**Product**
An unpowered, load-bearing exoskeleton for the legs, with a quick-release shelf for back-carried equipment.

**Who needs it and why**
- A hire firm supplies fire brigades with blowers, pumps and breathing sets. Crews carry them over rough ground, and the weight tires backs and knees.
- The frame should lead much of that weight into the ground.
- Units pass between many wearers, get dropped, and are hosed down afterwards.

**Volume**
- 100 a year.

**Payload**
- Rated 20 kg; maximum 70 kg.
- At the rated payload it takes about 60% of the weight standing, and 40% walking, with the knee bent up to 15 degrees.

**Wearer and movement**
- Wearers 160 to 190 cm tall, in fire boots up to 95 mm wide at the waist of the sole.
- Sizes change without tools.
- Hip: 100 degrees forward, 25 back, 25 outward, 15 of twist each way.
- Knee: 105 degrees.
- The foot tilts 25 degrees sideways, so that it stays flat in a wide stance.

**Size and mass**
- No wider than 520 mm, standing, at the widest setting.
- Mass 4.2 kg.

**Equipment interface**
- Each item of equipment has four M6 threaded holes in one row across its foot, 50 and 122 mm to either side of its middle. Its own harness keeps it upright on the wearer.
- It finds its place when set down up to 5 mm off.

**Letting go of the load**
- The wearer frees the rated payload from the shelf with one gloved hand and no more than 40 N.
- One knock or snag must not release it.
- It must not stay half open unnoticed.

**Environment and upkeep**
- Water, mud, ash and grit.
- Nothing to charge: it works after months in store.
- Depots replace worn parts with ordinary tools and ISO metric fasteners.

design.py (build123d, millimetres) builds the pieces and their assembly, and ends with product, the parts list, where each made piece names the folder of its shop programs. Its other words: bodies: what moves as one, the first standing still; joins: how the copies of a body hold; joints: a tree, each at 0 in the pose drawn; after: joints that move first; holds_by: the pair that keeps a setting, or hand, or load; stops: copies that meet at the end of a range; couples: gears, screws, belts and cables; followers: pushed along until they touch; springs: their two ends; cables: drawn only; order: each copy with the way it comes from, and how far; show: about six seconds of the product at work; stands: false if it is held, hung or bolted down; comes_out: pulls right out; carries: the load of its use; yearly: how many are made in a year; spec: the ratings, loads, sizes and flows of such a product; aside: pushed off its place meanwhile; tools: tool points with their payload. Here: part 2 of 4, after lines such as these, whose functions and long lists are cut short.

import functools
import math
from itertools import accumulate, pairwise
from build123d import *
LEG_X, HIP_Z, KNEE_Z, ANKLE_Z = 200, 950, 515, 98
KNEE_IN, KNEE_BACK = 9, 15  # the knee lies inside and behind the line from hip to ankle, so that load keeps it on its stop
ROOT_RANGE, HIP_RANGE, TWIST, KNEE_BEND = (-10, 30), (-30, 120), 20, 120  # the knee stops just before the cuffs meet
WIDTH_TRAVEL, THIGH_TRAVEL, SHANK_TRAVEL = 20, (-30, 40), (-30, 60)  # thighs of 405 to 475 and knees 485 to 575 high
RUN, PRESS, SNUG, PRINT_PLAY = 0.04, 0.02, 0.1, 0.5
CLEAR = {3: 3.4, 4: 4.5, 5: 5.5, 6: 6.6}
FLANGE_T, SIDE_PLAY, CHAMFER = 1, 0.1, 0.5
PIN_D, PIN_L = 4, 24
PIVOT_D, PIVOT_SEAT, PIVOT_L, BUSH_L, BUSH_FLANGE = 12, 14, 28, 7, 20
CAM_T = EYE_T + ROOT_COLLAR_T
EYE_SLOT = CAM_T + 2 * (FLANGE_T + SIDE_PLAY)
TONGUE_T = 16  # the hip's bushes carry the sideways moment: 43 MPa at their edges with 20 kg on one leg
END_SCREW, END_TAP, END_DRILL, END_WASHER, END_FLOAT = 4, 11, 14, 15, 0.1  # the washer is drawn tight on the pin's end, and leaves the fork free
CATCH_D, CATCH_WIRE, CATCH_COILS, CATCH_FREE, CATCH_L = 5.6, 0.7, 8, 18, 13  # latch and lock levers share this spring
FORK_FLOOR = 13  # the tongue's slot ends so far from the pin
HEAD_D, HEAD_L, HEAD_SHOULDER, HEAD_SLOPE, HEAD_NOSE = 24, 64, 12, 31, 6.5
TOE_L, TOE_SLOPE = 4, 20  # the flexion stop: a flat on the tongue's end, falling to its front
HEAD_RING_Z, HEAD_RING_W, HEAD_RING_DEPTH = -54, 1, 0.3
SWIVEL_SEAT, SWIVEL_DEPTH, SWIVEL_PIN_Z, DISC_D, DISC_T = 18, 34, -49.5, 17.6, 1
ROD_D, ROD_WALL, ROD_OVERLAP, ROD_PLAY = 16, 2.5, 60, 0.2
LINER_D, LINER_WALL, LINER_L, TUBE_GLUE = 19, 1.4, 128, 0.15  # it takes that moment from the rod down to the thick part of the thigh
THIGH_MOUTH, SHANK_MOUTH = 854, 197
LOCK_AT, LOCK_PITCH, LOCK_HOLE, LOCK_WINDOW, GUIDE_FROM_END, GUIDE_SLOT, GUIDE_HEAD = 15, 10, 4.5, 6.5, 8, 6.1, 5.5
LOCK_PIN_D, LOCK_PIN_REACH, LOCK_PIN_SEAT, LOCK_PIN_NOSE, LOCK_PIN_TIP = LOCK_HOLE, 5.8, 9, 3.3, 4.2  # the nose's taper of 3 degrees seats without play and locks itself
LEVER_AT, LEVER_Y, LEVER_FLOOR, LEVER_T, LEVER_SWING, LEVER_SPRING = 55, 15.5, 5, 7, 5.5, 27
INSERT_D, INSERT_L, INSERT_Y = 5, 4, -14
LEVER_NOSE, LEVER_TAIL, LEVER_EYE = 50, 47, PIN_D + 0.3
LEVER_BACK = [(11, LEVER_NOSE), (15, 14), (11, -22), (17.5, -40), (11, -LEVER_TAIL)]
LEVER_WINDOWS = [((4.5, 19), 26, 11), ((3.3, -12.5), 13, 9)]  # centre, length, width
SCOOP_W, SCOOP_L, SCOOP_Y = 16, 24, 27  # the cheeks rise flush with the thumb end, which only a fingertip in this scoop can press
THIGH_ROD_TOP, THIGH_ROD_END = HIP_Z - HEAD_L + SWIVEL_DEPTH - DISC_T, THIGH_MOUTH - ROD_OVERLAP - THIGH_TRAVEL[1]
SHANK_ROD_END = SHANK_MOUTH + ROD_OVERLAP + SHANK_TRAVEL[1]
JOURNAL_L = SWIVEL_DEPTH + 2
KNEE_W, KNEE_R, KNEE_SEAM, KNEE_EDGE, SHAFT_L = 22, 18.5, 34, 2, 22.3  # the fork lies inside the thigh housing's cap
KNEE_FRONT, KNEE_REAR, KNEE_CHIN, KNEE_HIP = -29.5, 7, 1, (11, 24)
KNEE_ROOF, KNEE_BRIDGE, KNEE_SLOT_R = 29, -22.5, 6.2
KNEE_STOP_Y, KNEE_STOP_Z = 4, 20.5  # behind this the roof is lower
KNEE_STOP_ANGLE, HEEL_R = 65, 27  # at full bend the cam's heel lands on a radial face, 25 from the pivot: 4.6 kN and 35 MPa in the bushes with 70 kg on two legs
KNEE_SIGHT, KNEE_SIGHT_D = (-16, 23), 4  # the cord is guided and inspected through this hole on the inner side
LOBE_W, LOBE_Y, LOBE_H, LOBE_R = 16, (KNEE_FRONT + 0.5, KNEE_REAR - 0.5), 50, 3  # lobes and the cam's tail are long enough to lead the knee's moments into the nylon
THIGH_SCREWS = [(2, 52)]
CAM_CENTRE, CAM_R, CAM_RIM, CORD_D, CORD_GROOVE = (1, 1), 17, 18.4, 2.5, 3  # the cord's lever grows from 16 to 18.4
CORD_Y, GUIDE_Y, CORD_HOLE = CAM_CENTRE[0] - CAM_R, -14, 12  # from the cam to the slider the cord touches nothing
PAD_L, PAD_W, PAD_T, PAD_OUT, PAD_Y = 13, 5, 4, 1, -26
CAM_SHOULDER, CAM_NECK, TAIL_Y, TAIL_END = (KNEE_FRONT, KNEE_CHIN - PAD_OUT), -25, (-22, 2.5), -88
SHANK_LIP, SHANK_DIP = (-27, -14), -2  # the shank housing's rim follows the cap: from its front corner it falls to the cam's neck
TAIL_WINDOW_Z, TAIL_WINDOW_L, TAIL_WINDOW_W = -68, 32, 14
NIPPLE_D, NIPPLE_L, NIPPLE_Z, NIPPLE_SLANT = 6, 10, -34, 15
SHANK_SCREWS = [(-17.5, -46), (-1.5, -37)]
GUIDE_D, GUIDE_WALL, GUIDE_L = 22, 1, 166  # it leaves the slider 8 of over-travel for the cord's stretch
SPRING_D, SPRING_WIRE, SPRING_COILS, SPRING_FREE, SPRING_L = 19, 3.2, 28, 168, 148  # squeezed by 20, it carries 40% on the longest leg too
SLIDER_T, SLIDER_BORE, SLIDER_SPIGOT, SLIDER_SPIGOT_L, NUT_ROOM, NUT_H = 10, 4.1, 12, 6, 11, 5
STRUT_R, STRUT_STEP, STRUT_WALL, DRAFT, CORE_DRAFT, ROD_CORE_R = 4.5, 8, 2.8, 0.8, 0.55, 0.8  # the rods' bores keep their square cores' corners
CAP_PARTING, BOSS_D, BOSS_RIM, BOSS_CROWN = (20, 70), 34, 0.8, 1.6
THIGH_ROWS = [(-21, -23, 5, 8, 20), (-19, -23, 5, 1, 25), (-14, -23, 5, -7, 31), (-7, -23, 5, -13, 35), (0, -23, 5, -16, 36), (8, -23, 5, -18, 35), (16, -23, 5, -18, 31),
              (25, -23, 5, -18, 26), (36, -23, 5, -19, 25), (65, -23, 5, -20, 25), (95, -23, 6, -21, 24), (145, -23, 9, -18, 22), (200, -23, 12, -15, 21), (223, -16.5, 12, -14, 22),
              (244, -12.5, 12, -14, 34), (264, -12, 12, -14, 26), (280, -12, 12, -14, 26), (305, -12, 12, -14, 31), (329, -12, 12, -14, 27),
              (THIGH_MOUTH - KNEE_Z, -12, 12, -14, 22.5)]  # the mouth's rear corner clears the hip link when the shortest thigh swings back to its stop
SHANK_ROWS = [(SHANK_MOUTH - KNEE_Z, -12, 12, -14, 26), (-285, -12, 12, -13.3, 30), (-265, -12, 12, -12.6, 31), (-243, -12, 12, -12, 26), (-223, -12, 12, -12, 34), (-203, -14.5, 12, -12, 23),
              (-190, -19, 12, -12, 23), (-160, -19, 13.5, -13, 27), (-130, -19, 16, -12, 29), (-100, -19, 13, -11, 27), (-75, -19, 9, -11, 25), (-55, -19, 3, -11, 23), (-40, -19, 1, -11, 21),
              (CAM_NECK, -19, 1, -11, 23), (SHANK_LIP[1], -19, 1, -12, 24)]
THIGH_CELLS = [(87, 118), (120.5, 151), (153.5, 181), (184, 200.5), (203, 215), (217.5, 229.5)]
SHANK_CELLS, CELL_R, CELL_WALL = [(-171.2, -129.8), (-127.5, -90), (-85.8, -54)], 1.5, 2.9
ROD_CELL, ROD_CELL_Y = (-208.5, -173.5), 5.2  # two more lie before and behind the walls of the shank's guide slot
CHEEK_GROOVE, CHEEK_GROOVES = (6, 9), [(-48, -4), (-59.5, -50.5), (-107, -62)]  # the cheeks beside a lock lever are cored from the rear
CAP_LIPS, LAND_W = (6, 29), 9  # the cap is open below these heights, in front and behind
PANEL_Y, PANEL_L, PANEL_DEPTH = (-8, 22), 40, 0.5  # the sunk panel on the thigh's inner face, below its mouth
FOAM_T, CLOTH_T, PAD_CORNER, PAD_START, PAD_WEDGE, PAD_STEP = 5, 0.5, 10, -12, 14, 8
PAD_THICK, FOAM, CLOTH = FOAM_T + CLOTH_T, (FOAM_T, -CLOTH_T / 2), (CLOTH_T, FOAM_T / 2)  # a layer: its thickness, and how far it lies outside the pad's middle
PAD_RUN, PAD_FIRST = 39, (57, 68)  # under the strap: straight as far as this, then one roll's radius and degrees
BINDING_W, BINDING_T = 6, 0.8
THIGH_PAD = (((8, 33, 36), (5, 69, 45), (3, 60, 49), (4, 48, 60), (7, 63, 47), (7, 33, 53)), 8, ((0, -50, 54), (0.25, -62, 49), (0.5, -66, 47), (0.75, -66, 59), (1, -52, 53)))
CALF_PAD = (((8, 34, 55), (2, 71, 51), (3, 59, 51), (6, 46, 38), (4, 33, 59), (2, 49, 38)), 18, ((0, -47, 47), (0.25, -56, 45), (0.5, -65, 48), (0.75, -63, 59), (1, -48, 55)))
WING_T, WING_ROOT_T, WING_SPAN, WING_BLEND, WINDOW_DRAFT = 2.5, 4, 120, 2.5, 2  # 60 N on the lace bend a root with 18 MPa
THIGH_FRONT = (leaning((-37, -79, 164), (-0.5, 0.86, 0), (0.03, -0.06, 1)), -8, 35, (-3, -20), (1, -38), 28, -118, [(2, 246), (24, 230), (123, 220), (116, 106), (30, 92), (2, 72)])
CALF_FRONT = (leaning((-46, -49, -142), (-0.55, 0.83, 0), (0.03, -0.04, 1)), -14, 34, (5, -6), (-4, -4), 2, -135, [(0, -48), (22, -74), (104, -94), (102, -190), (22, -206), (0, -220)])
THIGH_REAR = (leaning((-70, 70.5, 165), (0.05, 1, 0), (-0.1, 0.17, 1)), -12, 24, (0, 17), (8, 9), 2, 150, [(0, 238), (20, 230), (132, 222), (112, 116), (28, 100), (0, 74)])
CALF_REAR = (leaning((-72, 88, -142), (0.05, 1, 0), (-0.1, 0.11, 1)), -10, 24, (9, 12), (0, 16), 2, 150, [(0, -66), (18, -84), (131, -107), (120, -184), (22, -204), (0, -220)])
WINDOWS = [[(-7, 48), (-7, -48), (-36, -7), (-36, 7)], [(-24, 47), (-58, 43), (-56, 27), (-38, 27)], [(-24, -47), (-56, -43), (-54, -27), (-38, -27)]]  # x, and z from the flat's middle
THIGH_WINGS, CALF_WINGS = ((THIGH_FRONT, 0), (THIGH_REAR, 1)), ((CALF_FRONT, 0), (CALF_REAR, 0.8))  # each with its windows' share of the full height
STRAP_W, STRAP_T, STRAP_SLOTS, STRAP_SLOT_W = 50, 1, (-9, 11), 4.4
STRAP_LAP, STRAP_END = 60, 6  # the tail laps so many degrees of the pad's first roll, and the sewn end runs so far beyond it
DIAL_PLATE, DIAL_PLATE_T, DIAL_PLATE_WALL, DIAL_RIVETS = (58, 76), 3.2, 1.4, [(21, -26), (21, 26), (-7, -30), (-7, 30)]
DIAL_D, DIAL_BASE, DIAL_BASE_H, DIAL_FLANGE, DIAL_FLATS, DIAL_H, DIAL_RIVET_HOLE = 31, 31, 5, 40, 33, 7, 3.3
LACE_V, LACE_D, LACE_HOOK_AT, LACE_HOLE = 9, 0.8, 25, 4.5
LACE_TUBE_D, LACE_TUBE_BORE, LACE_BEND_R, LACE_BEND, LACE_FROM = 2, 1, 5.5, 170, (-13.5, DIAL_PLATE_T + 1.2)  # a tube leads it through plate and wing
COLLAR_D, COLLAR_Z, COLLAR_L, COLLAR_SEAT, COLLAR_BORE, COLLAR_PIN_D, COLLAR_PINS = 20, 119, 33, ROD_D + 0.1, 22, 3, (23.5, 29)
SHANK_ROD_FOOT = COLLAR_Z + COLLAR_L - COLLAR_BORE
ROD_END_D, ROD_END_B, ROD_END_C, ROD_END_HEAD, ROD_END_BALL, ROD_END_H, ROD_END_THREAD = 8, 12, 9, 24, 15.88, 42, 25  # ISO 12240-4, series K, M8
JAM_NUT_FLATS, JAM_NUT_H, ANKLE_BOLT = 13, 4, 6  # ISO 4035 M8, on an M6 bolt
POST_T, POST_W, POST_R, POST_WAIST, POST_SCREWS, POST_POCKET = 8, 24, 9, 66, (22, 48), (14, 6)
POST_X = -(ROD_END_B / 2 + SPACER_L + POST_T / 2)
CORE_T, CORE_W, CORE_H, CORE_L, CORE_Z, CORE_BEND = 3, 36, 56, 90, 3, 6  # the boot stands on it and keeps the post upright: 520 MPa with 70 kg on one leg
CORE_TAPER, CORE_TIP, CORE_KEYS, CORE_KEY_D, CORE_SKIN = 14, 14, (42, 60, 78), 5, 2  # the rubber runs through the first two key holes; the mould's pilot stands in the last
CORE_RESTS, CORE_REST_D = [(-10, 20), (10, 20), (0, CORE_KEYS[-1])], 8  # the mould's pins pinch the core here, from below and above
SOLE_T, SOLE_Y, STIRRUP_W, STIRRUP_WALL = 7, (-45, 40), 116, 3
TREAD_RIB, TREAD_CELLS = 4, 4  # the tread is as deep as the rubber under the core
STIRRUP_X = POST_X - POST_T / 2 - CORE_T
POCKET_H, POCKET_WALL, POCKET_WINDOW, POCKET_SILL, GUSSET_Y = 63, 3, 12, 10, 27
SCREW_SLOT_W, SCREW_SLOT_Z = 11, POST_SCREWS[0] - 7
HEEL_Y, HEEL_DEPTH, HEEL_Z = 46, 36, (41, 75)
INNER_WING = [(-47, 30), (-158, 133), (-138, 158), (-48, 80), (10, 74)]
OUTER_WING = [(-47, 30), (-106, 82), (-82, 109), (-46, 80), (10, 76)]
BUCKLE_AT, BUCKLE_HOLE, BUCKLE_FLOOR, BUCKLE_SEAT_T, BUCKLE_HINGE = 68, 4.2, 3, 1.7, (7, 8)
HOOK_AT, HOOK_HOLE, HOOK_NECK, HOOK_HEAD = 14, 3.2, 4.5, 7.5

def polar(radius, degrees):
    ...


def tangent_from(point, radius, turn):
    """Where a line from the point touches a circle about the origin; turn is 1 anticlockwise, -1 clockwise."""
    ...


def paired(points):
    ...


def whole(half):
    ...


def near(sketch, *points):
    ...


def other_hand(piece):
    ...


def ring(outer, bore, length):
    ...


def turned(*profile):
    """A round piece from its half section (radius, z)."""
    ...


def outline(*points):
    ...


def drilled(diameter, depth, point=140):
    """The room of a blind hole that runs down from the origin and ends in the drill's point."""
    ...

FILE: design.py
HEAD_OUTSIDE = [(HEAD_D / 2 - CHAMFER, -HEAD_L), (HEAD_D / 2, CHAMFER - HEAD_L), (HEAD_D / 2, HEAD_D / 2)]
HEAD_BORE = [(SWIVEL_SEAT / 2 + CHAMFER, -HEAD_L), (SWIVEL_SEAT / 2, CHAMFER - HEAD_L), (SWIVEL_SEAT / 2, SWIVEL_DEPTH - HEAD_L)]
HEAD_PIN_SEAT = Plane((0, -HEAD_D / 2, SWIVEL_PIN_Z), z_dir=(0, -1, 0))


def make_hip_head():
    r, slope = HEAD_D / 2, math.radians(TOE_SLOPE)
    toe = Vector(-r, (FORK_FLOOR - r * math.sin(slope)) / math.cos(slope))
    with BuildPart() as head:
        add(turned((0, r), *reversed(HEAD_OUTSIDE), *HEAD_BORE, (0, SWIVEL_DEPTH - HEAD_L)))
        for face in (Plane.YZ.offset(TONGUE_T / 2), Plane.YZ.offset(-TONGUE_T / 2 - r)):  # the shoulder falls away behind, to pass under the fork
            with BuildSketch(face):
                add(outline((-r - 1, -HEAD_SHOULDER), (0, -HEAD_SHOULDER), (r, -HEAD_SLOPE), (r + 1, -HEAD_SLOPE), (r + 1, r + 1), (-r - 1, r + 1)))
            extrude(amount=r, mode=Mode.SUBTRACT)
        with BuildSketch(Plane.YZ):
            Rectangle(2 * HEAD_D, HEAD_D, align=(Align.CENTER, Align.MIN))
            with Locations((0, -0.5)):
                Circle(r + 0.2, mode=Mode.SUBTRACT)
            add(outline((0, 0), (-r - 1, 0), toe - polar(1, TOE_SLOPE), toe + polar(TOE_L, TOE_SLOPE), (0, r - 0.3)), mode=Mode.SUBTRACT)
            Circle(PIVOT_SEAT / 2)
        extrude(amount=r, both=True, mode=Mode.SUBTRACT)
        with Locations((0, 0, HEAD_RING_Z)):
            add(ring(HEAD_D + 1, HEAD_D - 2 * HEAD_RING_DEPTH, HEAD_RING_W), mode=Mode.SUBTRACT)
        with Locations(HEAD_PIN_SEAT):
            Hole(PIN_D / 2)
    return head.part


def make_swivel_disc():
    with BuildPart() as disc:
        Cylinder(DISC_D / 2, DISC_T, align=(Align.CENTER, Align.CENTER, Align.MIN))
    return disc.part


# Rods and length locks; a rod's z runs from its inner end outward

THIGH_ROD_L, SHANK_ROD_L = THIGH_ROD_TOP - THIGH_ROD_END, SHANK_ROD_END - SHANK_ROD_FOOT
# Lock pin and holes stand square to the line from the lever's pivot to the rod's wall, so neither push nor pull on the leg can lift the pin
LOCK_Y = (ROD_D - ROD_WALL) / 2
LOCK_ARM = Vector(0, LOCK_Y - LEVER_Y, LEVER_AT - LOCK_AT)
LOCK_WAY = LOCK_ARM.rotate(Axis.X, 90).normalized()
LOCK_SEAT = Plane(LOCK_ARM - LOCK_WAY * (LOCK_ARM.Y + LEVER_FLOOR) / LOCK_WAY.Y, x_dir=(1, 0, 0), z_dir=LOCK_WAY)
TWIST_Z = HIP_Z + SWIVEL_PIN_Z - THIGH_ROD_END
TWIST_SLOT = ((ROD_D - RUN) * math.sin(math.radians(TWIST) + math.asin(PIN_D / (ROD_D - RUN))), PIN_D + 0.4)
COLLAR_HOLES = [SHANK_ROD_END - COLLAR_Z - z for z in COLLAR_PINS]


def lock_holes(travel):
    return [Plane((0, LOCK_Y, ROD_OVERLAP - LOCK_AT + step), z_dir=-LOCK_WAY).offset(ROD_WALL) for step in range(0, travel[1] - travel[0] + 1, LOCK_PITCH)]


def guide_slot(travel):
    """The middle and the length of the slot that the guide screw's head runs in; its ends are the rod's stops."""
    span = travel[1] - travel[0]
    return GUIDE_FROM_END - ROD_OVERLAP - span / 2, span + GUIDE_HEAD


def rod(length, travel):
    r = ROD_D / 2
    with BuildPart() as tube:
        add(turned((r - ROD_WALL, 0), (r - CHAMFER, 0), (r, CHAMFER), (r, length - CHAMFER), (r - CHAMFER, length), (r - ROD_WALL, length)))
        with Locations(*lock_holes(travel)):
            Hole(LOCK_HOLE / 2, r)
        with Locations(Plane((0, 0, GUIDE_FROM_END), z_dir=(1, 0, 0))):  # tapped through, so that one rod serves both legs
            Cylinder(3 / 2, 2 * ROD_D, mode=Mode.SUBTRACT)
    return tube.part


def make_thigh_rod():
    with BuildPart() as tube:
        add(rod(THIGH_ROD_L, THIGH_TRAVEL))
        with Locations((0, 0, THIGH_ROD_L - JOURNAL_L)):
            add(ring(ROD_D + 2, ROD_D - RUN, JOURNAL_L), mode=Mode.SUBTRACT)
        with BuildSketch(Plane.XZ), Locations((0, TWIST_Z)):  # the hip head's cross pin swings in this slot
            SlotOverall(*TWIST_SLOT)
        extrude(amount=ROD_D, both=True, mode=Mode.SUBTRACT)
    return tube.part


def make_shank_rod():
    with BuildPart() as tube:
        add(rod(SHANK_ROD_L, SHANK_TRAVEL))
        with BuildSketch(Plane.XZ), Locations(*((0, z) for z in COLLAR_HOLES)):
            Circle(COLLAR_PIN_D / 2)
        extrude(amount=ROD_D, both=True, mode=Mode.SUBTRACT)
    return tube.part


def make_rod_liner():
    """z runs out of the housing's mouth."""
    middle, length = guide_slot(THIGH_TRAVEL)
    with BuildPart() as liner:
        with Locations((0, 0, -LINER_L)):
            add(ring(LINER_D, LINER_D - 2 * LINER_WALL, LINER_L))
        with BuildSketch(Plane.YZ), Locations((0, middle)):
            SlotOverall(length, GUIDE_SLOT, rotation=90)
        extrude(amount=-LINER_D, mode=Mode.SUBTRACT)
        with Locations(Plane((0, 0, -LOCK_AT), z_dir=(0, 1, 0))):  # for the lock pin and the damping screw
            Cylinder(LOCK_WINDOW / 2, 2 * LINER_D, mode=Mode.SUBTRACT)
    return liner.part


def make_lock_lever():
    swing = math.radians(LEVER_SWING)
    heel = ((LEVER_TAIL * math.sin(swing) - LEVER_FLOOR) / math.cos(swing), -LEVER_TAIL)  # meets the slot's floor when pressed
    with BuildPart() as lever:
        with BuildSketch(Plane.YZ) as side:
            add(outline(heel, (0.4 - LEVER_FLOOR, 0), (-LEVER_FLOOR, 30), (-LEVER_FLOOR, LEVER_NOSE), *LEVER_BACK))
            for corner, radius in zip(LEVER_BACK, (4, 60, 20, 6, 5)):
                fillet(near(side, corner), radius)
            Circle(LEVER_EYE / 2, mode=Mode.SUBTRACT)
            for centre, length, width in LEVER_WINDOWS:
                with Locations(centre):
                    SlotOverall(length, width, rotation=90, mode=Mode.SUBTRACT)
        extrude(amount=LEVER_T / 2, both=True)
        with Locations(LOCK_SEAT.offset(1)):
            add(drilled(LOCK_PIN_D, LOCK_PIN_SEAT + 1, 118), mode=Mode.SUBTRACT)
        with Locations((0, CATCH_L - LEVER_FLOOR, -LEVER_SPRING)):  # the spring's seat
            Box(LEVER_T + 1, CATCH_L + 1, CATCH_D + 2, align=(Align.CENTER, Align.MAX, Align.CENTER), mode=Mode.SUBTRACT)
    return lever.part


LOCK_PIN_R = (LOCK_PIN_D + PRESS) / 2
LOCK_PIN_PROFILE = [(LOCK_PIN_R - 0.4, -LOCK_PIN_SEAT), (LOCK_PIN_R, 0.8 - LOCK_PIN_SEAT), (LOCK_PIN_R, LOCK_PIN_REACH - LOCK_PIN_NOSE),
                    (LOCK_PIN_TIP / 2, LOCK_PIN_REACH - CHAMFER), (LOCK_PIN_TIP / 2 - CHAMFER, LOCK_PIN_REACH)]


def make_lock_pin():
    return turned((0, -LOCK_PIN_SEAT), *LOCK_PIN_PROFILE, (0, LOCK_PIN_REACH))  # its shank is knurled, and is pressed to the floor of the lever's hole


# Knee

KNEE_STOP = Plane((0, 0, 0), x_dir=(-1, 0, 0), z_dir=(0, *tuple(polar(1, KNEE_STOP_ANGLE - 90))[:2]))  # y runs outward along the stop's face


def make_knee_fork():
    with BuildPart() as fork:
        with BuildSketch(Plane.YZ) as side:
            waist = (KNEE_REAR, KNEE_HIP[1] + 3)
            add(outline(tangent_from(KNEE_HIP, KNEE_R, -1), KNEE_HIP, waist, (KNEE_REAR, KNEE_SEAM), (KNEE_FRONT, KNEE_SEAM), (KNEE_FRONT, KNEE_CHIN), (0, KNEE_CHIN)))
            Circle(KNEE_R)
            fillet(near(side, (-KNEE_R, KNEE_CHIN)), 4.2)
            fillet(near(side, waist, KNEE_HIP), 3.2)
        extrude(amount=KNEE_W / 2, both=True)
        fillet(fork.faces().filter_by(Axis.X).edges().filter_by(lambda e: e.center().Z < KNEE_SEAM - 0.1), KNEE_EDGE)
        for roof, length in ((KNEE_STOP_Z, 3 * KNEE_R), (KNEE_ROOF, KNEE_STOP_Y - KNEE_BRIDGE)):
            with BuildSketch(Plane.XY.offset(roof)), Locations((0, KNEE_BRIDGE)):
                RectangleRounded(EYE_SLOT, length, KNEE_SLOT_R, align=(Align.CENTER, Align.MIN))
            extrude(amount=-3 * KNEE_R, mode=Mode.SUBTRACT)
        with BuildSketch(KNEE_STOP):
            Rectangle(EYE_SLOT, 2 * KNEE_R, align=(Align.CENTER, Align.MIN))
        extrude(amount=KNEE_R, mode=Mode.SUBTRACT)
        with BuildSketch(Plane.XY.offset(KNEE_SEAM)):  # two lobes grip the guide tube and enter the housing
            with Locations((0, LOBE_Y[0])):
                RectangleRounded(LOBE_W, LOBE_Y[1] - LOBE_Y[0], LOBE_R, align=(Align.CENTER, Align.MIN))
            with Locations((0, GUIDE_Y)):
                Circle(GUIDE_D / 2 + 0.05, mode=Mode.SUBTRACT)
        extrude(amount=LOBE_H)
        with BuildSketch(Plane.YZ):
            Circle(PIVOT_D / 2)
            with Locations(KNEE_SIGHT):
                Circle(KNEE_SIGHT_D / 2)
            with Locations(*THIGH_SCREWS):
                Circle(4 / 2)
        extrude(amount=KNEE_W, both=True, mode=Mode.SUBTRACT)
        with BuildSketch(Plane.XY.offset(KNEE_SEAM)), Locations((0, GUIDE_Y)):
            Circle(CORD_HOLE / 2)
        extrude(amount=KNEE_ROOF - KNEE_SEAM, mode=Mode.SUBTRACT)
        with Locations((0, PAD_Y, KNEE_CHIN - PAD_OUT)):
            add(make_stop_pad(), mode=Mode.SUBTRACT)
    return fork.part


def cam_core():
    """What the cord's groove leaves of the cam."""
    floor = CAM_R - CORD_D / 2
    with BuildSketch() as core, Locations(CAM_CENTRE):
        Circle(floor)
        Rectangle(2 * floor, -2 * TAIL_END, align=(Align.CENTER, Align.MAX))
    return core.sketch


def make_knee_cam():
    neck, lip = CAM_NECK, SHANK_LIP[1]
    bearing = KNEE_STOP_ANGLE - KNEE_BEND
    heel, along = polar(HEEL_R, bearing), polar(1, bearing - 90)
    foot = heel + along * (neck - heel.Y) / along.Y
    taper = lean(neck - TAIL_END, CORE_DRAFT)
    tip = [(TAIL_Y[0] + taper, TAIL_END), (TAIL_Y[1] - taper, TAIL_END)]
    with BuildPart() as cam:
        with BuildSketch(Plane.YZ) as side:
            add(outline(CAM_SHOULDER, (CAM_SHOULDER[0], CAM_SHOULDER[1] - 4), SHANK_LIP, (TAIL_Y[0] - lean(lip - neck, CORE_DRAFT), lip), *tip, (TAIL_Y[1], neck), foot, heel, (0, 0)))
            with Locations(CAM_CENTRE):
                Circle(CAM_RIM)
            fillet(near(side, (CORD_Y, CAM_SHOULDER[1]), polar(CAM_RIM, bearing)), 2.2)
            fillet(near(side, *tip), CHAMFER)
            with Locations(*((y, z - 2) for y, z in zip(TAIL_Y, (lip, neck)))):  # reliefs, so that the shoulders seat on the housing
                Circle(2.1, mode=Mode.SUBTRACT)
            with Locations(Location((CORD_Y, NIPPLE_Z), NIPPLE_SLANT)), Locations((-NIPPLE_L, 0)):  # the cord's nipple hooks in here
                SlotCenterToCenter(2 * NIPPLE_L, NIPPLE_D + 0.2, mode=Mode.SUBTRACT)
            with Locations((sum(TAIL_Y) / 2, TAIL_WINDOW_Z)):
                SlotOverall(TAIL_WINDOW_L, TAIL_WINDOW_W, rotation=90, mode=Mode.SUBTRACT)
            Circle(PIVOT_SEAT / 2, mode=Mode.SUBTRACT)
            with Locations(*SHANK_SCREWS):
                Circle(4 / 2, mode=Mode.SUBTRACT)
        extrude(amount=CAM_T / 2, both=True)
        with BuildSketch(Plane.XZ):  # the tail is a wedge both ways, and seats in the shank's drafted socket without play
            add(outline(*whole([(CAM_T / 2 + taper, 2 * neck - TAIL_END), (CAM_T / 2 - 2 * taper, 2 * TAIL_END - neck)])))
        extrude(amount=-TAIL_END, both=True, mode=Mode.INTERSECT)
        with BuildSketch(Plane.YZ):
            Circle(-2 * TAIL_END)
            add(cam_core(), mode=Mode.SUBTRACT)
        extrude(amount=CORD_GROOVE / 2, both=True, mode=Mode.SUBTRACT)
    return cam.part


def make_stop_pad():
    with BuildPart() as pad:
        with BuildSketch():
            SlotOverall(PAD_L, PAD_W)
        extrude(amount=PAD_T)
    return pad.part


def make_guide_tube():
    return ring(GUIDE_D, GUIDE_D - 2 * GUIDE_WALL, GUIDE_L)


def make_knee_spring():
    return ring(SPRING_D, SPRING_D - 2 * SPRING_WIRE, SPRING_L)


SLIDER_R = GUIDE_D / 2 - GUIDE_WALL - 0.2
SLIDER_PROFILE = [(SLIDER_SPIGOT / 2 - 1, -SLIDER_SPIGOT_L), (SLIDER_SPIGOT / 2, 1 - SLIDER_SPIGOT_L), (SLIDER_SPIGOT / 2, 0), (SLIDER_R - 0.5, 0), (SLIDER_R, 0.5),
                  (SLIDER_R, SLIDER_T - 0.5), (SLIDER_R - 0.5, SLIDER_T)]


def make_slider():
    return turned((SLIDER_BORE / 2, -SLIDER_SPIGOT_L), *SLIDER_PROFILE, (NUT_ROOM / 2, SLIDER_T), (NUT_ROOM / 2, SLIDER_T - NUT_H), (SLIDER_BORE / 2, SLIDER_T - NUT_H))


# Housings and cuffs

def between(rows, z):
    """The row at z, on curves that pass through the given rows and never overshoot them."""
    rates = [[(v - u) / (b[0] - a[0]) for u, v in zip(a, b)] for a, b in pairwise(rows)]
    slopes = [rates[0], *([2 * p * q / (p + q) if p * q > 0 else 0 for p, q in zip(a, b)] for a, b in pairwise(rates)), rates[-1]]
    k = max(j for j in range(len(rows) - 1) if rows[j][0] <= z)
    h = rows[k + 1][0] - rows[k][0]
    t = (z - rows[k][0]) / h
    return [(1 + 2 * t) * (1 - t) ** 2 * a + t * (1 - t) ** 2 * h * p + t * t * (3 - 2 * t) * b + t * t * (t - 1) * h * q
            for a, b, p, q in zip(rows[k], rows[k + 1], slopes[k], slopes[k + 1])]


def lean(length, degrees=DRAFT):
    return length * math.tan(math.radians(degrees))


def parting(rows, z):
    """Where the mould's halves meet on a strut's outer face."""
    low, high = CAP_PARTING
    return KNEE_BACK * min(1, max(0, (high - z) / (high - low))) if rows is THIGH_ROWS else 0


def strut(rows):
    """Lofted at even steps along its outline."""
    runs = [0, *accumulate(math.hypot(b[0] - a[0], max(abs(v - u) for u, v in zip(a[1:], b[1:]))) for a, b in pairwise(rows))]
    count = round(runs[-1] / STRUT_STEP)
    with BuildPart() as body:
        for k in range(count + 1):
            _, z, x0, x1, y0, y1 = between([(run, *row) for run, row in zip(runs, rows)], runs[-1] * k / count)
            corners = [(x0, y0 + lean(x1 - x0)), (x1 - lean(parting(rows, z) - y0), y0), (x1 - lean(y1 - parting(rows, z)), y1), (x0, y1 - lean(x1 - x0))]
            with BuildSketch(Plane.XY.offset(z)) as section:
                add(outline(*corners[:2], (x1, parting(rows, z)), *corners[2:]))
                fillet(near(section, *corners), STRUT_R)
        loft()
    return body.part


def drafted(plane, width, height, radius, depth, degrees=DRAFT):
    """The room of a core that stands on the plane and widens toward its root."""
    more = lean(depth, degrees)
    with BuildPart() as room:
        with BuildSketch(Plane(plane.offset(depth).origin, plane.x_dir, -plane.z_dir)):
            RectangleRounded(width + 2 * more, height + 2 * more, radius + more)
        extrude(amount=depth, taper=degrees)
    return room.part


def cell(rows, ends, front=None, rear=None):
    """A pocket from the leg's side that leaves the strut's walls."""
    low, high, (*_, waist) = (between(rows, z) for z in (*ends, sum(ends) / 2))
    mouth, (start, end) = min(low[1], high[1]) - 2 * CELL_R, (Vector(x1 - STRUT_WALL, 0, z) for z, _, x1, *_ in (low, high))
    floor, depth = Plane(start, z_dir=(end - start).cross(Vector(0, 1, 0))), max(start.X, end.X) - mouth
    more = lean(depth)
    corners = [((rear or min(y1, waist + 1.5) - CELL_WALL) + more if side > 0 else (front or y0 + CELL_WALL) - more, z + up * more)
               for (z, _, _, y0, y1), side, up in ((low, -1, -1), (low, 1, -1), (high, 1, 1), (high, -1, 1))]
    with BuildPart() as room:
        with BuildSketch(Plane.YZ.offset(mouth)) as rim:
            add(outline(*corners))
            fillet(rim.vertices(), CELL_R)
        extrude(amount=depth + 1, taper=DRAFT)
        split(bisect_by=floor)
        fillet(room.faces().sort_by(Axis.X)[-1].edges(), CELL_R / 2)
    return room.part

def wing_lines(sizes, height, inward, thinner=0.0):
    """A wing's section: its plane, and for its outer and inner face the tip, both ends of the arc, and the end inside the strut.
    inward: the side of the flat that the leg lies on."""
    flat, begin, tip, low, high, run, *_ = sizes
    x, y = high if height > 0 else low
    level = Plane(flat.from_local_coords((0, height, 0)), x_dir=flat.x_dir, z_dir=-flat.y_dir)
    root = level.to_local_coords(Vector(x, y, level.origin.Z - (level.z_dir.X * (x - level.origin.X) + level.z_dir.Y * (y - level.origin.Y)) / level.z_dir.Z))
    heading = 2 * math.degrees(math.atan2(root.Y, root.X - begin)) - 180
    inner, wall = root + polar(WING_ROOT_T - thinner, heading - 90 * inward), inward * (WING_T - thinner)
    return level, *([Vector(tip + 30, t), Vector(begin, t), Vector(end.X, end.Y), Vector(end.X, end.Y) + polar(run, heading)] for t, end in ((0, root), (wall, inner)))


def wing_section(level, outer, inner):
    """A flat end, and an arc that thickens toward the strut."""
    with BuildSketch() as section:
        with BuildLine():
            Polyline(outer[1], outer[0], inner[0], inner[1])
            Polyline(outer[2], outer[3], inner[3], inner[2])
            for face in (outer, inner):
                TangentArc(*face[1:3], tangent=(-1, 0))
        make_face()
    return level * section.face()


def dial_seat(flat):
    """On a front wing's outside: x runs up it, and y to its tip."""
    return Plane(flat.origin, x_dir=flat.y_dir, z_dir=-flat.z_dir)


LACE_AXIS = Axis((0, LACE_FROM[0], LACE_FROM[1] - LACE_BEND_R), (1, 0, 0))
WING_HOLES = [*((v, u, DIAL_RIVET_HOLE) for u, v in DIAL_RIVETS), *((v, LACE_FROM[0] - LACE_BEND_R + CHAMFER, LACE_HOLE) for v in (-LACE_V, LACE_V))]


def lace_bend(outer, bore=0.0):
    """The lace's way from the dial to the wing's inner face, from the dial's seat."""
    with BuildPart() as bend:
        with BuildSketch(Plane((0, *LACE_FROM), z_dir=(0, 1, 0))):
            Circle(outer / 2)
            if bore:
                Circle(bore / 2, mode=Mode.SUBTRACT)
        revolve(axis=LACE_AXIS, revolution_arc=LACE_BEND)
    return bend.part


def wing(sizes, windows):
    """A rear wing has windows and strap slots; a front wing carries the dial."""
    flat, *_, bearing, edge = sizes
    view = Plane((0, 0, 0), x_dir=polar(1, bearing), z_dir=polar(1, bearing - 90))
    with BuildPart() as blade:
        loft([wing_section(*wing_lines(sizes, height, -1 if windows else 1)) for height in (-WING_SPAN, WING_SPAN)], ruled=True)
        with BuildSketch(view) as shape:
            add(outline((-20, edge[0][1]), *edge, (-20, edge[-1][1])))
            fillet(near(shape, edge[1], edge[4]), 30)
            fillet(near(shape, edge[2], edge[3]), 11)
        extrude(amount=150, both=True, mode=Mode.INTERSECT)
        if windows:
            for corners in WINDOWS:
                with BuildSketch(Plane.XZ.offset(-flat.origin.Y - 15)) as window:
                    add(outline(*((x, flat.origin.Z + z * windows) for x, z in corners)))
                    fillet(window.vertices(), 3)
                extrude(amount=flat.origin.Y, taper=WINDOW_DRAFT / 2, mode=Mode.SUBTRACT)
            for u in STRAP_SLOTS:
                seat = Plane(flat.from_local_coords((u, 0, 0)), x_dir=flat.y_dir.cross(Vector(0, 1, 0)), z_dir=(0, 1, 0))
                add(drafted(seat.offset(-10), STRAP_SLOT_W, STRAP_W + 4, 2, 20, WINDOW_DRAFT), mode=Mode.SUBTRACT)
    return blade.part


def root_blend(rows, blade, ends, way):
    """The coves on both sides of a wing's root, which run out at their ends; way is 1 on the strut's rear face, -1 on its front."""
    (low, high), sunk = ends, WING_BLEND / 5
    count = round((high - low) / (2 * STRUT_STEP))
    with BuildPart() as blend:
        for k in range(count + 1):
            z, *_, front, rear = between(rows, low + (high - low) * k / count)
            face, size = rear if way > 0 else front, WING_BLEND if 0 < k < count else WING_BLEND / 2
            foot, crest = face - way * sunk, face + way * size
            (a, b), (c, d) = (sorted(hit.X for hit, _ in blade.find_intersection_points(Axis((0, y, z), (1, 0, 0)))) for y in (face, crest))
            inner, outer = [(min(a, c) - size, foot), (c + sunk / 2, crest)], [(d - sunk / 2, crest), (b + size, foot)]
            with BuildSketch(Plane.XY.offset(z)):
                with BuildLine():
                    for cove in (inner, outer):
                        SagittaArc(*cove, -way * size / 7)
                    Line(inner[1], outer[0])
                    Line(outer[1], inner[0])
                make_face()
        loft()
    return blend.part


def winged_strut(rows, wings):
    """Strut and wings are moulded as one."""
    with BuildPart() as body:
        add(strut(rows))
        for sizes, windows in wings:
            blade, edge = wing(sizes, windows), sizes[-1]
            add(blade)
            add(root_blend(rows, blade, (edge[4][1] + WING_BLEND, edge[1][1] - WING_BLEND), 1 if windows else -1))
    return body.part


def rod_core(bore, depth):
    """The tapered square pin that cores a rod's bore. Drilled to size, the bore keeps four lands; z runs out of the housing's mouth."""
    tip = bore - 0.5 - 2 * lean(depth, CORE_DRAFT)
    return drafted(Plane.XY.offset(-depth), tip, tip, ROD_CORE_R, depth + 1, CORE_DRAFT)


def length_lock():
    """The rooms of lever and damping screw; z runs out of the housing's mouth."""
    floor, (near_x, far_x) = LEVER_Y - LEVER_FLOOR, CHEEK_GROOVE

    def rearward(x, y, z):
        return Plane((x, y, z), x_dir=(1, 0, 0), z_dir=(0, 1, 0))

    with BuildPart() as rooms:
        add(drafted(rearward(0, SCOOP_Y, LEVER_BACK[3][1] - LEVER_AT), SCOOP_W, SCOOP_L, 7, SCOOP_W))
        add(drafted(rearward(0, floor, (LEVER_NOSE - LEVER_TAIL) / 2 - LEVER_AT - 1), LEVER_T + 0.3, LEVER_NOSE + LEVER_TAIL + 7, 1, 30))
        for low, high in CHEEK_GROOVES:
            for x, z in paired([((near_x + far_x) / 2, (low + high) / 2)]):
                add(drafted(rearward(x, floor + CHAMFER, z), far_x - near_x, high - low, 1, 30))
        with Locations(rearward(0, floor, -LEVER_AT - LEVER_SPRING)):  # spigot for the spring
            r = CATCH_D / 2 - CATCH_WIRE - 0.2
            Cone(r, r - 0.2, 4, align=(Align.CENTER, Align.CENTER, Align.MIN), mode=Mode.SUBTRACT)
        with BuildSketch(Plane.XZ), Locations((0, -LOCK_AT)):
            Circle(LOCK_WINDOW / 2)
        extrude(amount=-floor)
        with BuildSketch(Plane.XZ), Locations((0, -LOCK_AT)):
            Circle(INSERT_D / 2)
        extrude(amount=20)
    return rooms.part


THIGH_LOCK, SHANK_LOCK = Pos(0, 0, THIGH_MOUTH - KNEE_Z), Location((0, 0, SHANK_MOUTH - KNEE_Z), (0, 180, 0))
KNEE = Pos(-KNEE_IN, KNEE_BACK, 0)
THIGH_SEAT, SHANK_SEAT = -13, -9.5  # the spot faces under the screws' heads, from the knee's middle plane
CAP_FACE = THIGH_ROWS[0][1] + KNEE_IN
# Bores: diameter, depth drilled, depth cored
LINER_BORE = (LINER_D + 2 * TUBE_GLUE, LINER_L, THIGH_MOUTH - KNEE_Z - THIGH_CELLS[-1][1] - STRUT_WALL)
SHANK_BORE = (ROD_D + ROD_PLAY, ROD_OVERLAP + SHANK_TRAVEL[1] - SHANK_TRAVEL[0] + 2, KNEE_Z - SHANK_MOUTH + SHANK_CELLS[0][0] - WING_T)
GUIDE_MOUTH, GUIDE_BORE = Plane(KNEE * Location((0, GUIDE_Y, KNEE_SEAM), (180, 0, 0))), (GUIDE_D + SNUG, THIGH_CELLS[3][0] + 1 - KNEE_SEAM)


def screw_holes(places, seat):
    with BuildPart() as holes:
        with Locations(*(Plane((seat, y, z), z_dir=(-1, 0, 0)) for y, z in places)):
            add(turned((0, 4), (4.1, 4), (4.1, 0), (CLEAR[4] / 2, 0), (CLEAR[4] / 2, -6), (0, -6)))
    return holes.part


def fork_socket():
    """The knee fork's room in the thigh's cap, from the knee's pivot. The lobes' ends fill its floor, and the fork's body fills it again 50 lower."""
    middle, length, top, (front, rear) = sum(LOBE_Y) / 2, LOBE_Y[1] - LOBE_Y[0], KNEE_SEAM + LOBE_H, CAP_LIPS
    width, depth = KNEE_W + 2 * SNUG - 2 * lean(LOBE_H, CORE_DRAFT), top - THIGH_ROWS[0][0] + 1
    floor = Plane((0, middle, top), x_dir=(-1, 0, 0), z_dir=(0, 0, -1))
    with BuildPart() as mouths:
        add(drafted(floor, width, 4 * length, KNEE_EDGE, depth, CORE_DRAFT))
        with BuildSketch(Plane.YZ):
            add(outline((-length - 5, front), (middle, front), (middle, rear), (length, rear), (length, -depth), (-length - 5, -depth)))
        extrude(amount=KNEE_W, both=True, mode=Mode.INTERSECT)
    with BuildPart() as room:
        add(drafted(floor, width, length + SNUG, KNEE_EDGE, depth, CORE_DRAFT))
        for side in (1, -1):  # a land in each rear corner backs the lobe where its screw pulls
            with BuildSketch(floor.shift_origin((side * (LOBE_W + SNUG + LAND_W) / 2, LOBE_Y[1], top))):
                RectangleRounded(LAND_W, 2 * LAND_W, 1)
            extrude(amount=LOBE_H - 1, taper=CORE_DRAFT, mode=Mode.SUBTRACT)
        add(mouths.part)
    return room.part


def cam_socket():
    """The room of the cam's tail in the shank, and all above the shank's rim, from the knee's pivot."""
    middle, length, more = sum(TAIL_Y) / 2, TAIL_Y[1] - TAIL_Y[0], SNUG + 2 * lean(-CAM_NECK, CORE_DRAFT)
    with BuildPart() as room:
        with BuildSketch(Plane((0, middle, 0), x_dir=(-1, 0, 0), z_dir=(0, 0, -1))):
            Rectangle(CAM_T + more, length + more)
        extrude(amount=3 * SNUG - TAIL_END, taper=CORE_DRAFT)
        with BuildSketch(Plane.YZ):
            add(outline((KNEE_FRONT, SHANK_LIP[1]), (TAIL_Y[0] + 1, SHANK_LIP[1]), (SHANK_DIP, CAM_NECK), (CAM_T, CAM_NECK), (CAM_T, KNEE_R), (KNEE_FRONT, KNEE_R)))
        extrude(amount=CAM_T, both=True)
    return room.part


def guide_core(travel):
    """The guide screw's slot; z runs out of the housing's mouth."""
    middle, length = guide_slot(travel)
    return drafted(Plane((-ROD_D / 4, 0, middle), x_dir=(0, 1, 0), z_dir=(-1, 0, 0)), GUIDE_SLOT, length - 2 * lean(ROD_D / 4), GUIDE_HEAD / 2, 25)


def thigh_cores():
    return [*(cell(THIGH_ROWS, ends) for ends in THIGH_CELLS), THIGH_LOCK * guide_core(THIGH_TRAVEL)]


def shank_cores():
    round_rod = [cell(SHANK_ROWS, ROD_CELL, front=ROD_CELL_Y), cell(SHANK_ROWS, ROD_CELL, rear=-ROD_CELL_Y)]
    return [*(cell(SHANK_ROWS, ends) for ends in SHANK_CELLS), *round_rod, SHANK_LOCK * other_hand(guide_core(SHANK_TRAVEL))]


@functools.cache
def thigh_moulding():
    with BuildPart() as housing:
        add(winged_strut(THIGH_ROWS, THIGH_WINGS))
        with BuildSketch(Plane((THIGH_ROWS[0][2], KNEE_BACK, 0))):  # the smooth boss over the knee's shaft
            with BuildLine():
                Polyline((BOSS_CROWN, 0), (-BOSS_CROWN, 0), (-BOSS_CROWN, BOSS_D / 2 + BOSS_CROWN), (BOSS_RIM, BOSS_D / 2 - BOSS_RIM))
                TangentArc((BOSS_CROWN, 0), (BOSS_RIM, BOSS_D / 2 - BOSS_RIM), tangent=(0, 1))
            make_face()
        revolve(axis=Axis((0, KNEE_BACK, 0), (1, 0, 0)))
        add(thigh_cores(), mode=Mode.SUBTRACT)
        with Locations(THIGH_LOCK):
            add(rod_core(*LINER_BORE[::2]), mode=Mode.SUBTRACT)
            add(length_lock(), mode=Mode.SUBTRACT)
        with BuildSketch(Plane.YZ.offset(THIGH_ROWS[-1][1])), Locations((sum(PANEL_Y) / 2, THIGH_ROWS[-1][0] - 3)):
            RectangleRounded(PANEL_Y[1] - PANEL_Y[0], PANEL_L, 2, align=(Align.CENTER, Align.MAX))
        extrude(amount=PANEL_DEPTH, both=True, mode=Mode.SUBTRACT)
        with Locations(KNEE):
            add(fork_socket(), mode=Mode.SUBTRACT)
            add(screw_holes(THIGH_SCREWS, THIGH_SEAT), mode=Mode.SUBTRACT)
        with BuildSketch(Plane(KNEE * Plane.YZ.location)):  # through the cap's inner cheek only
            Circle(CLEAR[END_SCREW] / 2)
            with Locations(KNEE_SIGHT):
                Circle(KNEE_SIGHT_D / 2)
        extrude(amount=-KNEE_W, mode=Mode.SUBTRACT)
    return housing.part


@functools.cache
def shank_moulding():
    with BuildPart() as housing:
        add(winged_strut(SHANK_ROWS, CALF_WINGS))
        add(shank_cores(), mode=Mode.SUBTRACT)
        with Locations(SHANK_LOCK):
            add(rod_core(*SHANK_BORE[::2]), mode=Mode.SUBTRACT)
            add(length_lock(), mode=Mode.SUBTRACT)
        with Locations(KNEE):
            add(cam_socket(), mode=Mode.SUBTRACT)
            add(screw_holes(SHANK_SCREWS, SHANK_SEAT), mode=Mode.SUBTRACT)
    return housing.part


def drilled_housing(moulding, mouth, bore, front):
    """The rod's bore, the lever's pin hole, and the holes for the dial's rivets and lace."""
    d, depth, _ = bore
    with BuildPart() as housing:
        add(moulding)
        with Locations(mouth):
            add(drilled(d, depth, 118), mode=Mode.SUBTRACT)
            Cone(d / 2 - CHAMFER, d / 2 + 3 * CHAMFER, 4 * CHAMFER, mode=Mode.SUBTRACT)
            with Locations(Plane((0, LEVER_Y, -LEVER_AT), z_dir=(1, 0, 0))):
                Cylinder(PIN_D / 2, 30, mode=Mode.SUBTRACT)
        with BuildSketch(dial_seat(front[0])):
            for *place, hole in WING_HOLES:
                with Locations(tuple(place)):
                    Circle(hole / 2)
        extrude(amount=3 * WING_T, both=True, mode=Mode.SUBTRACT)
    return housing.part


@functools.cache
def make_thigh_housing_left():
    with BuildPart() as housing:
        add(drilled_housing(thigh_moulding(), THIGH_LOCK, LINER_BORE, THIGH_FRONT))
        with Locations(GUIDE_MOUTH):  # it slips dry over the guide tube, so two screws open the spring's chamber
            add(drilled(*GUIDE_BORE, 118), mode=Mode.SUBTRACT)
    return housing.part


@functools.cache
def make_shank_housing_left():
    return drilled_housing(shank_moulding(), SHANK_LOCK, SHANK_BORE, CALF_FRONT)


def make_thigh_housing_right():
    return other_hand(make_thigh_housing_left())


def make_shank_housing_right():
    return other_hand(make_shank_housing_left())


STRAP_OVER, STRAP_BACK, STRAP_KINK = STRAP_T / 2 + 0.3, -WING_T - STRAP_T / 2 - 0.3, 1.5 * STRAP_T
STRAP_UNDER, STRAP_R = STRAP_BACK - STRAP_T - 0.05, PAD_FIRST[0] + (PAD_THICK + STRAP_T) / 2
CUFFS = [(THIGH_PAD, THIGH_REAR[0], THIGH_FRONT[0]), (CALF_PAD, CALF_REAR[0], CALF_FRONT[0])]


@functools.cache
def pad_runs(cuff, out=0):
    """A pad's flats and rolls, so far outside its middle. Each is a row of stations: the place in the flat and on the leg
    (x along the band, y up, z outward), and the lower and upper rim."""
    (rolls, free, rims), rear, _ = CUFFS[cuff]

    def straight(length):
        count = max(2, round(length / PAD_STEP))
        return [(length / count, *[Pos(length / count, 0)] * 2)] * count

    stretches = [straight(PAD_RUN - PAD_START)]
    for fan, radius, degrees in ((None, *PAD_FIRST), *rolls):
        if fan is not None:
            half, turn = Pos(PAD_WEDGE / 2, 0), Rot(0, 0, -fan / 2)
            stretches.append([(PAD_WEDGE / 2, move, move) for move in (half * turn, turn * half)])
        count = round(radius * math.radians(degrees) / PAD_STEP)
        turn = math.radians(degrees / count)
        stretches.append([(radius * turn, Pos((radius + out) * turn, 0), Pos(0, 0, -radius) * Rot(0, degrees / count, 0) * Pos(0, 0, radius))] * count)
    stretches.append(straight(free))
    girth, along, runs = sum(length for steps in stretches for length, *_ in steps), 0, []
    flat, place = Pos(0, 0), rear.location * Pos(PAD_START, 0, STRAP_UNDER - (STRAP_T + PAD_THICK) / 2)
    for steps in stretches:
        runs.append([])
        for length, in_flat, on_leg in [(0, Pos(0, 0), Pos(0, 0)), *steps]:
            along, flat, place = along + length, flat * in_flat, place * on_leg
            runs[-1].append((flat, place * Pos(0, 0, out), *between(rims, along / girth)[1:]))
    return runs


def pad_stations(cuff, out=0):
    runs = pad_runs(cuff, out)
    return [runs[0][0], *(station for run in runs for station in run[1:])]


def pad_ends(cuff, out=0):
    """Each end's plane, with x out of the band, and its rims."""
    (_, first, *first_rims), *_, (_, last, *last_rims) = pad_stations(cuff, out)
    return [(Plane(first * Rot(0, 180, 0)), *first_rims), (Plane(last), *last_rims)]


def end_line(low, high):
    with BuildLine() as line:
        upper = CenterArc((0, high - PAD_CORNER), PAD_CORNER, 90, -90)
        lower = CenterArc((0, low + PAD_CORNER), PAD_CORNER, 0, -90)
        Line(upper @ 1, lower @ 0)
    return line.wire()


@functools.cache
def cuff_layer(cuff, thickness, out):
    with BuildPart() as pad:
        for run in pad_runs(cuff, out):
            for _, place, low, high in run:
                with BuildSketch(Plane(place * Plane.YZ.location)), Locations(((low + high) / 2, 0)):
                    Rectangle(high - low, thickness)
            loft()
        for plane, low, high in pad_ends(cuff, out):
            with BuildSketch(plane):
                with BuildLine():
                    add(end_line(low, high))
                    Line((0, low), (0, high))
                make_face()
            extrude(amount=thickness / 2, both=True)
    return pad.part


@functools.cache
def pad_binding(cuff):
    """Tape that is folded over a pad's edge and sewn through, all round."""
    with BuildSketch() as fold:
        with Locations((BINDING_T, 0)):
            Rectangle(BINDING_W + BINDING_T, PAD_THICK + 2 * BINDING_T, align=(Align.MAX, Align.CENTER))
        fillet(fold.vertices().group_by(Axis.X)[-1], 2 * BINDING_T)
        Rectangle(2 * BINDING_W, PAD_THICK, align=(Align.MAX, Align.CENTER), mode=Mode.SUBTRACT)
    section, stations = Plane.YZ * fold.face(), pad_stations(cuff)
    with BuildPart() as binding:
        upper = loft([place * Pos(0, high) * section for _, place, _, high in stations], mode=Mode.PRIVATE)
        lower = loft([place * Pos(0, low) * Rot(180, 0, 0) * section for _, place, low, _ in stations], mode=Mode.PRIVATE)
        ends = [sweep(plane.location * Pos(0, high) * section, plane * end_line(low, high), mode=Mode.PRIVATE) for plane, low, high in pad_ends(cuff)]
        add(upper.fuse(*ends, lower, glue=True, tol=0.001))
    return binding.part


def make_thigh_pad_left():
    return cuff_layer(0, *FOAM)


def make_thigh_pad_right():
    return other_hand(make_thigh_pad_left())


def make_thigh_cover_left():
    return cuff_layer(0, *CLOTH)


def make_thigh_cover_right():
    return other_hand(make_thigh_cover_left())


def make_calf_pad_left():
    return cuff_layer(1, *FOAM)


def make_calf_pad_right():
    return other_hand(make_calf_pad_left())


def make_calf_cover_left():
    return cuff_layer(1, *CLOTH)


def make_calf_cover_right():
    return other_hand(make_calf_cover_left())


def strap_path():
    """From the tail's end, through both slots of the rear wing, and round the leg. y runs to the wing's tip, z out of it."""
    first, second = STRAP_SLOTS
    with BuildLine(Plane.YZ) as path:
        JernArc((PAD_RUN, STRAP_BACK), (1, 0), STRAP_R + STRAP_BACK - STRAP_UNDER, -STRAP_LAP)
        loop = FilletPolyline((PAD_RUN, STRAP_BACK), (second, STRAP_BACK), (second, STRAP_OVER), (first, STRAP_OVER), (first, STRAP_UNDER), (PAD_RUN, STRAP_UNDER), radius=STRAP_KINK)
        arc = JernArc(loop @ 1, loop % 1, STRAP_R, -PAD_FIRST[1])
        Line(arc @ 1, arc @ 1 + (arc % 1) * STRAP_END)
    return path.wire()


def make_cuff_strap():
    """50 mm hook-and-loop webbing: its tail runs round the rear wing's bar and is laid back on itself to set the size.
    Its other end is sewn to the pad's cover, which carries the pull round to the lace."""
    path = strap_path()
    with BuildPart() as strap:
        with BuildSketch(Plane(path @ 0, x_dir=(1, 0, 0), z_dir=path % 0)):
            Rectangle(STRAP_W, STRAP_T)
        sweep(path=path)
    return strap.part


def make_dial_plate():
    with BuildPart() as plate:
        with BuildSketch():
            RectangleRounded(*reversed(DIAL_PLATE), 6)
        extrude(amount=DIAL_PLATE_T)
        chamfer(plate.faces().sort_by(Axis.Z)[-1].edges(), 1)
        rivets, eye = [(v, u) for u, v in DIAL_RIVETS], (2 * LACE_V + 8, 8)
        with BuildSketch():  # hollow from behind, except round the dial, the rivets and the lace
            RectangleRounded(DIAL_PLATE[1] - 4, DIAL_PLATE[0] - 4, 4)
            Circle(DIAL_FLANGE / 2 + 2, mode=Mode.SUBTRACT)
            Rectangle(eye[0], DIAL_PLATE[0], mode=Mode.SUBTRACT)
            with Locations(*rivets):
                Circle(3.5, mode=Mode.SUBTRACT)
        extrude(amount=DIAL_PLATE_T - DIAL_PLATE_WALL, mode=Mode.SUBTRACT)
        with BuildSketch(Plane.XY.offset(DIAL_PLATE_T)), GridLocations(0, DIAL_D + eye[1] + 2, 1, 2):  # guards for the dial; the lace turns inside one
            RectangleRounded(*eye, 3)
        extrude(amount=3.5)
        with Locations(*paired([(LACE_V, 0)])):
            add(lace_bend(LACE_TUBE_D + 0.2), mode=Mode.SUBTRACT)
        with BuildSketch():
            Circle((DIAL_FLANGE + PRINT_PLAY) / 2)
            Rectangle(DIAL_FLANGE + 2, DIAL_FLATS + PRINT_PLAY, mode=Mode.INTERSECT)
        extrude(amount=1, mode=Mode.SUBTRACT)
        with BuildSketch():
            Circle((DIAL_BASE + PRINT_PLAY) / 2)
            with Locations(*rivets):
                Circle(DIAL_RIVET_HOLE / 2)
        extrude(amount=DIAL_PLATE_T, mode=Mode.SUBTRACT)
    return plate.part


# Ankle and stirrup

COLLAR_SEATS = [Plane((0, COLLAR_D / 2, z), z_dir=(0, 1, 0)) for z in COLLAR_PINS]
COLLAR_OUTSIDE = [(COLLAR_D / 2 - CHAMFER, COLLAR_L), (COLLAR_D / 2, COLLAR_L - CHAMFER), (COLLAR_D / 2, 1.5), (COLLAR_D / 2 - 1.5, 0)]
COLLAR_INSIDE = [(COLLAR_SEAT / 2 + CHAMFER, COLLAR_L), (COLLAR_SEAT / 2, COLLAR_L - CHAMFER), (COLLAR_SEAT / 2, COLLAR_L - COLLAR_BORE)]


def make_ankle_collar():
    with BuildPart() as collar:
        add(turned((ROD_END_D / 2, 0), *reversed(COLLAR_OUTSIDE), *COLLAR_INSIDE, (ROD_END_D / 2, COLLAR_L - COLLAR_BORE)))
        with Locations(*COLLAR_SEATS):
            Hole(COLLAR_PIN_D / 2)
    return collar.part


def make_ankle_post():
    waist = (POST_W / 2, POST_WAIST - ANKLE_Z)
    neck = tangent_from(waist, POST_R, 1)
    with BuildPart() as post:
        with BuildSketch(Plane.YZ) as side:
            add(outline(*whole([(neck.X, neck.Y), waist, (POST_W / 2, SOLE_T - ANKLE_Z)])))
            Circle(POST_R)
            fillet(side.vertices().group_by(Axis.Y)[0], 2)
            Circle(ANKLE_BOLT / 2, mode=Mode.SUBTRACT)
            with Locations(*((0, z - ANKLE_Z) for z in POST_SCREWS)):
                Circle(4 / 2, mode=Mode.SUBTRACT)
        extrude(amount=POST_T / 2, both=True)
        with BuildSketch(Plane.YZ.offset(-POST_T / 2)), Locations((0, sum(POST_SCREWS) / 2 - ANKLE_Z)):
            Circle(POST_POCKET[0] / 2)
        extrude(amount=POST_POCKET[1], mode=Mode.SUBTRACT)
    return post.part


CORE_HEEL = CORE_Z + CORE_T + CORE_BEND  # where the bend ends and the post begins to bear
CORE_FOOT = [(CORE_W / 2, 0), (CORE_W / 2, CORE_TAPER), (CORE_TIP / 2, CORE_L)]
CORE_UPRIGHT = [(CORE_W / 2, 0), (CORE_W / 2, CORE_HEEL + 4), (CORE_TIP / 2, CORE_H)]


@functools.cache
def make_stirrup_core():
    """Hardened steel angle in the stirrup, widest at its bend: y runs under the boot from the post's inner face."""
    with BuildPart() as core:
        with BuildSketch(Plane.YZ) as side:
            add(outline((0, CORE_H), (0, CORE_Z), (CORE_L, CORE_Z), (CORE_L, CORE_Z + CORE_T), (CORE_T, CORE_Z + CORE_T), (CORE_T, CORE_H)))
            fillet(near(side, (0, CORE_Z)), CORE_BEND + CORE_T)
            fillet(near(side, (CORE_T, CORE_Z + CORE_T)), CORE_BEND)
        extrude(amount=CORE_W / 2, both=True)
        with BuildSketch():
            add(outline(*whole(CORE_FOOT)))
            with Locations(*((0, y) for y in CORE_KEYS)):
                Circle(CORE_KEY_D / 2, mode=Mode.SUBTRACT)
        extrude(amount=CORE_H, mode=Mode.INTERSECT)
        with BuildSketch(Plane.XZ):
            add(outline(*whole(CORE_UPRIGHT)))
            with Locations(*((0, z) for z in POST_SCREWS)):
                Circle(CLEAR[4] / 2, mode=Mode.SUBTRACT)
        extrude(amount=-CORE_L, mode=Mode.INTERSECT)
    return core.part


CORE_PLACE = Location((STIRRUP_X + CORE_T, 0, 0), (0, 0, 90))
INNER_X = STIRRUP_X - STIRRUP_W


def on_instep(instep, x, facing, from_tip):
    """A seat on the middle line of a stirrup's wing; its x runs from the tip to the root."""
    tip, root = ((Vector(x, *a) + Vector(x, *b)) / 2 for a, b in (instep[1:3], instep[0:4:3]))
    way = (root - tip).normalized()
    return Plane(tip + way * from_tip, x_dir=way, z_dir=(facing, 0, 0))


BUCKLE_SEAT, HOOK_SEAT = on_instep(INNER_WING, INNER_X, -1, BUCKLE_AT), on_instep(OUTER_WING, STIRRUP_X, 1, HOOK_AT)


def stirrup_side(instep):
    with BuildSketch() as side:
        add(outline((SOLE_Y[0], 0), *instep, (HEEL_Y, HEEL_Z[1]), (HEEL_Y, HEEL_Z[0]), (SOLE_Y[1] + 2.5, HEEL_Z[0] - 12), (SOLE_Y[1], 0)))
        for corner, radius in zip(instep, (30, 3, 3, 45)):
            fillet(near(side, corner), radius)
    return side.sketch


@functools.cache
def make_stirrup_left():
    post_out = POST_X + POST_T / 2 + POCKET_WALL
    half = POST_W / 2 + POCKET_WALL
    with BuildPart() as stirrup:
        with BuildSketch():
            add(outline((INNER_X, SOLE_Y[0]), (STIRRUP_X, SOLE_Y[0]), (post_out, -half), (post_out, half), (STIRRUP_X, SOLE_Y[1]), (INNER_X, SOLE_Y[1])))
        extrude(amount=SOLE_T)
        for x, instep in ((INNER_X, INNER_WING), (STIRRUP_X - STIRRUP_WALL, OUTER_WING)):
            with BuildSketch(Plane.YZ.offset(x)):
                add(stirrup_side(instep))
            extrude(amount=STIRRUP_WALL)
        with BuildSketch(Plane.XY.offset(HEEL_Z[0])), Locations((STIRRUP_X - STIRRUP_W / 2, HEEL_Y)):  # heel band
            Ellipse(STIRRUP_W / 2, HEEL_DEPTH)
            Ellipse(STIRRUP_W / 2 - STIRRUP_WALL, HEEL_DEPTH - STIRRUP_WALL, mode=Mode.SUBTRACT)
            Rectangle(2 * STIRRUP_W, 2 * HEEL_DEPTH, align=(Align.CENTER, Align.MAX), mode=Mode.SUBTRACT)
        extrude(amount=HEEL_Z[1] - HEEL_Z[0])
        with BuildSketch(), Locations((STIRRUP_X, 0)):  # pocket for the post
            Rectangle(post_out - STIRRUP_X, 2 * half, align=(Align.MIN, Align.CENTER))
        extrude(amount=POCKET_H)
        with BuildSketch(Plane.YZ.offset(STIRRUP_X)):  # covers the core where it is wider than the pocket
            add(outline(*whole([(y + CORE_SKIN, z) for y, z in CORE_UPRIGHT])))
        extrude(amount=CORE_T + CORE_SKIN)
        with BuildSketch(Plane.XZ), Locations((STIRRUP_X - STIRRUP_WALL, SOLE_T)):  # and the inside of its bend
            add(outline((0, 0), (0, CORE_SKIN), (-CORE_SKIN, 0)))
        extrude(amount=CORE_W / 2 + CORE_SKIN, both=True)
        with BuildSketch() as tread:
            pitch = (STIRRUP_W - TREAD_RIB) / TREAD_CELLS
            with Locations((STIRRUP_X - STIRRUP_W / 2, sum(SOLE_Y) / 2)), GridLocations(pitch, 0, TREAD_CELLS, 1):
                Rectangle(pitch - TREAD_RIB, SOLE_Y[1] - SOLE_Y[0] - 2 * TREAD_RIB)
            with Locations(CORE_PLACE):
                add(outline(*whole([(y + CORE_SKIN, x) for y, x in CORE_FOOT])), mode=Mode.SUBTRACT)
            fillet(tread.vertices(), 1)
        extrude(amount=CORE_Z, mode=Mode.SUBTRACT)
        for y in (-GUSSET_Y, GUSSET_Y):
            with BuildSketch(Plane.XZ.offset(y)):
                add(outline((STIRRUP_X, SOLE_T), (STIRRUP_X + 6, SOLE_T), (STIRRUP_X + 1, HEEL_Z[1] - 6), (STIRRUP_X, HEEL_Z[1] - 6)))
            extrude(amount=1.5, both=True)
        with BuildSketch(Plane.XY.offset(SOLE_T)), Locations((POST_X, 0)):
            Rectangle(POST_T, POST_W)
        extrude(amount=POCKET_H, mode=Mode.SUBTRACT)
        with BuildSketch(Plane.XY.offset(POCKET_SILL)), Locations((post_out, 0)):  # the post shows through this window
            Rectangle(2 * POCKET_WALL, POCKET_WINDOW)
        extrude(amount=POCKET_H, mode=Mode.SUBTRACT)
        with BuildSketch(Plane.XY.offset(SCREW_SLOT_Z)), Locations((STIRRUP_X, 0)):  # the screws' heads sink in this slot
            Rectangle(STIRRUP_WALL, SCREW_SLOT_W, align=(Align.MAX, Align.CENTER))
        extrude(amount=HEEL_Z[1], mode=Mode.SUBTRACT)
        with Locations(BUCKLE_SEAT):
            Hole(BUCKLE_HOLE / 2, STIRRUP_WALL + 1)
        with Locations(HOOK_SEAT):
            Hole(HOOK_HOLE / 2, STIRRUP_WALL + 1)
        with Locations(CORE_PLACE):
            add(make_stirrup_core(), mode=Mode.SUBTRACT)
            with Locations(*CORE_RESTS):
                Cylinder(CORE_REST_D / 2, SOLE_T, align=(Align.CENTER, Align.CENTER, Align.MIN), mode=Mode.SUBTRACT)
    return stirrup.part.solids().sort_by(SortBy.VOLUME)[-1]


def make_stirrup_right():
    return other_hand(make_stirrup_left())


# Bought parts

def flanged_bush(bore, seat, length, flange):
    return turned((bore / 2, FLANGE_T), (flange / 2, FLANGE_T), (flange / 2, 0), (seat / 2, 0), (seat / 2, FLANGE_T + 0.8 - length), (seat / 2 - 0.45, FLANGE_T - length), (bore / 2, FLANGE_T - length))
